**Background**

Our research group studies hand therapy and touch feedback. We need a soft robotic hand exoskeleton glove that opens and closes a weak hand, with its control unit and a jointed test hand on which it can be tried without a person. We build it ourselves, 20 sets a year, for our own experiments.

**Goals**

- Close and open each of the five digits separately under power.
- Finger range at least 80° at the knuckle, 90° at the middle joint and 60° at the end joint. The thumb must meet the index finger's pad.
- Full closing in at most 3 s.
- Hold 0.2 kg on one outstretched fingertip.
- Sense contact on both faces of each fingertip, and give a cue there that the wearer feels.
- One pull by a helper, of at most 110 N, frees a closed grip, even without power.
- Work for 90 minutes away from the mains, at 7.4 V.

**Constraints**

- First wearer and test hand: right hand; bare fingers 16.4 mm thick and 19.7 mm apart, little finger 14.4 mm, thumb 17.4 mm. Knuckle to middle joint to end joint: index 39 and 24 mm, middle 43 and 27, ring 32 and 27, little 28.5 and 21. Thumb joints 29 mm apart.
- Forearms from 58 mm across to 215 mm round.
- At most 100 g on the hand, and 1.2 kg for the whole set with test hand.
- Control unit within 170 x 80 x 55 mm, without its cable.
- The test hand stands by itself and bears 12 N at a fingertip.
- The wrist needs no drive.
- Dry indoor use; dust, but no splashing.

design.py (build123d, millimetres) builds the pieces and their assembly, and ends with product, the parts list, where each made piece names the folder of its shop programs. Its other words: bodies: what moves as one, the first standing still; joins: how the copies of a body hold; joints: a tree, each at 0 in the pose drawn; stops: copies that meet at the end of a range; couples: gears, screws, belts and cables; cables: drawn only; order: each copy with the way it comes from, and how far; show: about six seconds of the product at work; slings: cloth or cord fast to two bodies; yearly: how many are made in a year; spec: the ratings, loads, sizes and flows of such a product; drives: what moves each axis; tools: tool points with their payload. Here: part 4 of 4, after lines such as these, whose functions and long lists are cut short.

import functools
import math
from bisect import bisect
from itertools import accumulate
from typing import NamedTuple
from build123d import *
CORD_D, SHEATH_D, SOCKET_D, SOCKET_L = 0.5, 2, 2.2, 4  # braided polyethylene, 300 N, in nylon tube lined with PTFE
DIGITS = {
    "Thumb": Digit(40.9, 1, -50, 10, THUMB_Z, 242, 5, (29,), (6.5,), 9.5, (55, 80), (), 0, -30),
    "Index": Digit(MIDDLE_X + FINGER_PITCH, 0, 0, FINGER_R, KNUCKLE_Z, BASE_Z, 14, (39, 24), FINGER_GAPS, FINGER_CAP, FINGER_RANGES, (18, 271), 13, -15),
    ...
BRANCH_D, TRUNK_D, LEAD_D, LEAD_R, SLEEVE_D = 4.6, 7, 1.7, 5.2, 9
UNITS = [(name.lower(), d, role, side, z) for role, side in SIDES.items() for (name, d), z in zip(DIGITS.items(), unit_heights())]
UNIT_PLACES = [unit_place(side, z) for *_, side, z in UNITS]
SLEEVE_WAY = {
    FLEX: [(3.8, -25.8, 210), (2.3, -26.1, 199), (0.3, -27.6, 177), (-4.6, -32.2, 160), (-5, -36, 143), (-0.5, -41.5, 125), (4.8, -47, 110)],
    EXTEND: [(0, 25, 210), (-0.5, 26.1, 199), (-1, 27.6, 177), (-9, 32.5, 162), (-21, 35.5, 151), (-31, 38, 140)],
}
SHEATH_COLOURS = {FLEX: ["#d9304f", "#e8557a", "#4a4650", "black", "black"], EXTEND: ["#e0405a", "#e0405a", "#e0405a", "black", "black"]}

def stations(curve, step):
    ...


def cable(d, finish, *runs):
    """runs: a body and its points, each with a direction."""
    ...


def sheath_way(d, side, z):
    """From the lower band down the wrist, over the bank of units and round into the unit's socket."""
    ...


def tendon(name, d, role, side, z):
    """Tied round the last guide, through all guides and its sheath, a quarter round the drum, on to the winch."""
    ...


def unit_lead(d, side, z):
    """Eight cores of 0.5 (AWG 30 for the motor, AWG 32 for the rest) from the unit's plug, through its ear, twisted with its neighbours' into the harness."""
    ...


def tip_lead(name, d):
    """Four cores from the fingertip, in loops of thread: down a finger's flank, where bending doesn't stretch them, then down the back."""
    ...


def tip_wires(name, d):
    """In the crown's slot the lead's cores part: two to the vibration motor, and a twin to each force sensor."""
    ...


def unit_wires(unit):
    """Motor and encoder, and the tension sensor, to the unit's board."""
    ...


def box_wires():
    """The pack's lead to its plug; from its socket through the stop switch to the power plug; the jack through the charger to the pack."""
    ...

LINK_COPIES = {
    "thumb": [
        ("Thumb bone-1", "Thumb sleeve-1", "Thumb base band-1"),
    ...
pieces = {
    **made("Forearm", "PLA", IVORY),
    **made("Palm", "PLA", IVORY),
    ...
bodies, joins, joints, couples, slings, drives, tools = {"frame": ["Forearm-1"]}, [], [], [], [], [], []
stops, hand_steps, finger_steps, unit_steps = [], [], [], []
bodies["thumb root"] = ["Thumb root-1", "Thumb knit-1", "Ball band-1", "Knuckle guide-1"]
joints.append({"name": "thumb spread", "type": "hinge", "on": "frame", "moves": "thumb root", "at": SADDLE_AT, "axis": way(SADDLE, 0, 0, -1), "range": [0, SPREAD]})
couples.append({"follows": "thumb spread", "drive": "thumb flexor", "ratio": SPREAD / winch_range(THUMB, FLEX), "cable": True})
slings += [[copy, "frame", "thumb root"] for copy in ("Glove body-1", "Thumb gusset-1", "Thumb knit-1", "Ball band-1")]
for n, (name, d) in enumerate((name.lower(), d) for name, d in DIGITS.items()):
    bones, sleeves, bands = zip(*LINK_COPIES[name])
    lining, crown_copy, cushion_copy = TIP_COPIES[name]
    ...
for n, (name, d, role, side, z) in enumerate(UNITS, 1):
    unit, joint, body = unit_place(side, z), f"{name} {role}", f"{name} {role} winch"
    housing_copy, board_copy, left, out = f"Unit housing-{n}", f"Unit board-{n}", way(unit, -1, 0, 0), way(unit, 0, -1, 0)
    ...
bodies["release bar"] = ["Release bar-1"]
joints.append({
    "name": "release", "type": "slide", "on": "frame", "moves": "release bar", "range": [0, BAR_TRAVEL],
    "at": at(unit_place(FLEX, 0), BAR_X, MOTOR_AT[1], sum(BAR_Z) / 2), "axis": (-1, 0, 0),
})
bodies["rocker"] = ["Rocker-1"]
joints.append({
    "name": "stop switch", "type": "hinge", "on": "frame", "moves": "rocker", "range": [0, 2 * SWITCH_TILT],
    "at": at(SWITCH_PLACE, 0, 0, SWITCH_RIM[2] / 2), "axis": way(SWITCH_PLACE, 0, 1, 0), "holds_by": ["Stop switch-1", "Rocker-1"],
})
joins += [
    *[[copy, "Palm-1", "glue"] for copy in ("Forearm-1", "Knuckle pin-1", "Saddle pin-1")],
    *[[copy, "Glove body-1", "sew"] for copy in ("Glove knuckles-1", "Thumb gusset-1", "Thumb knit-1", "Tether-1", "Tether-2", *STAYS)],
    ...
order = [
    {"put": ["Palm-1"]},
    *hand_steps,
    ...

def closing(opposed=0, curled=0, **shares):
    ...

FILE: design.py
product = {
    "name": "Soft hand exoskeleton glove",
    "yearly": 20,
    "pieces": pieces,
    "bodies": bodies,
    "joins": joins,
    "joints": joints,
    "couples": couples,
    "stops": stops,
    "slings": slings,
    "drives": drives,
    "tools": tools,
    # Rails and their loads:
    # 7.4 V: battery with its protection, its plug, stop switch, power plug, 7 A fuse; 5.6 A at most, about 1 A at work. The switch cuts all drives.
    # 3.3 V: step-down converter on the controller board, 0.6 A, fed by the pack or by USB; microcontroller, encoders, force sensors, vibration motors.
    # Each gear motor (held to 6 V by its pulse width, to 0.62 or 0.45 A by its shunt): one bridge of a DRV8847, harness plug, unit lead, unit board.
    # Each encoder and tension sensor: unit board, the same 8-core unit lead; an interrupt line of its own, a plain input and an analogue input.
    # Each fingertip: 4-core lead to the fingertip plug; two analogue inputs, and a transistor for the vibration motor.
    # Charging: a 12 V adapter, the jack, the charger module, the pack's protection board; the jack is dead without its adapter. The computer plugs into USB.
    "cables": [
        *[tendon(*unit) for unit in UNITS],
        *[cable(SHEATH_D, f"{SHEATH_COLOURS[side][n % 5]} plastic", ("frame", sheath_way(d, side, z))) for n, (_, d, _, side, z) in enumerate(UNITS)],
        *[cable(SLEEVE_D, "white plastic", ("frame", stations(Spline(*points), 12))) for points in SLEEVE_WAY.values()],
        *[unit_lead(d, side, z) for _, d, _, side, z in UNITS],
        *[tip_lead(name.lower(), d) for name, d in DIGITS.items()],
        *[wire for name, d in DIGITS.items() for wire in tip_wires(name.lower(), d)],
        *[wire for place in UNIT_PLACES for wire in unit_wires(place)],
        *box_wires(),
    ],
    "order": order,
    "show": [
        {"move": closing(0.7, 0.65), "seconds": 0.9},  # the thumb curls before the palm
        {"move": closing(1, 0, index=0.4), "seconds": 0.9},
        {"move": closing(1, 0.1, index=0.6), "seconds": 0.5},  # pinch
        {"move": closing(1, 0, index=0.3, middle=0.3, ring=0.3, little=0.3), "seconds": 0.7},
        {"move": closing(1, 0.1, index=0.5, middle=0.55, ring=0.55, little=0.55), "seconds": 0.6},  # grasp
        {"move": closing(0.4, 0, index=0.5, middle=0.6, ring=0.6, little=0.6), "seconds": 0.8},
        {"move": closing(0.4, 0.1, index=0.85, middle=0.85, ring=0.85, little=0.85), "seconds": 0.7},  # fist
        {"move": closing(), "seconds": 1.6},
    ],
    "spec": {
        "grams": 1100,
        "volts": 7.4,
        "loads": [{"on": links[-1][1], "newtons": 27, "way": [0, 0, -1]} for links in LINK_COPIES.values()]  # a tendon's greatest pull
        + [{"joint": "release", "newtons": 110}],  # with all flexors at their limit
    },
}
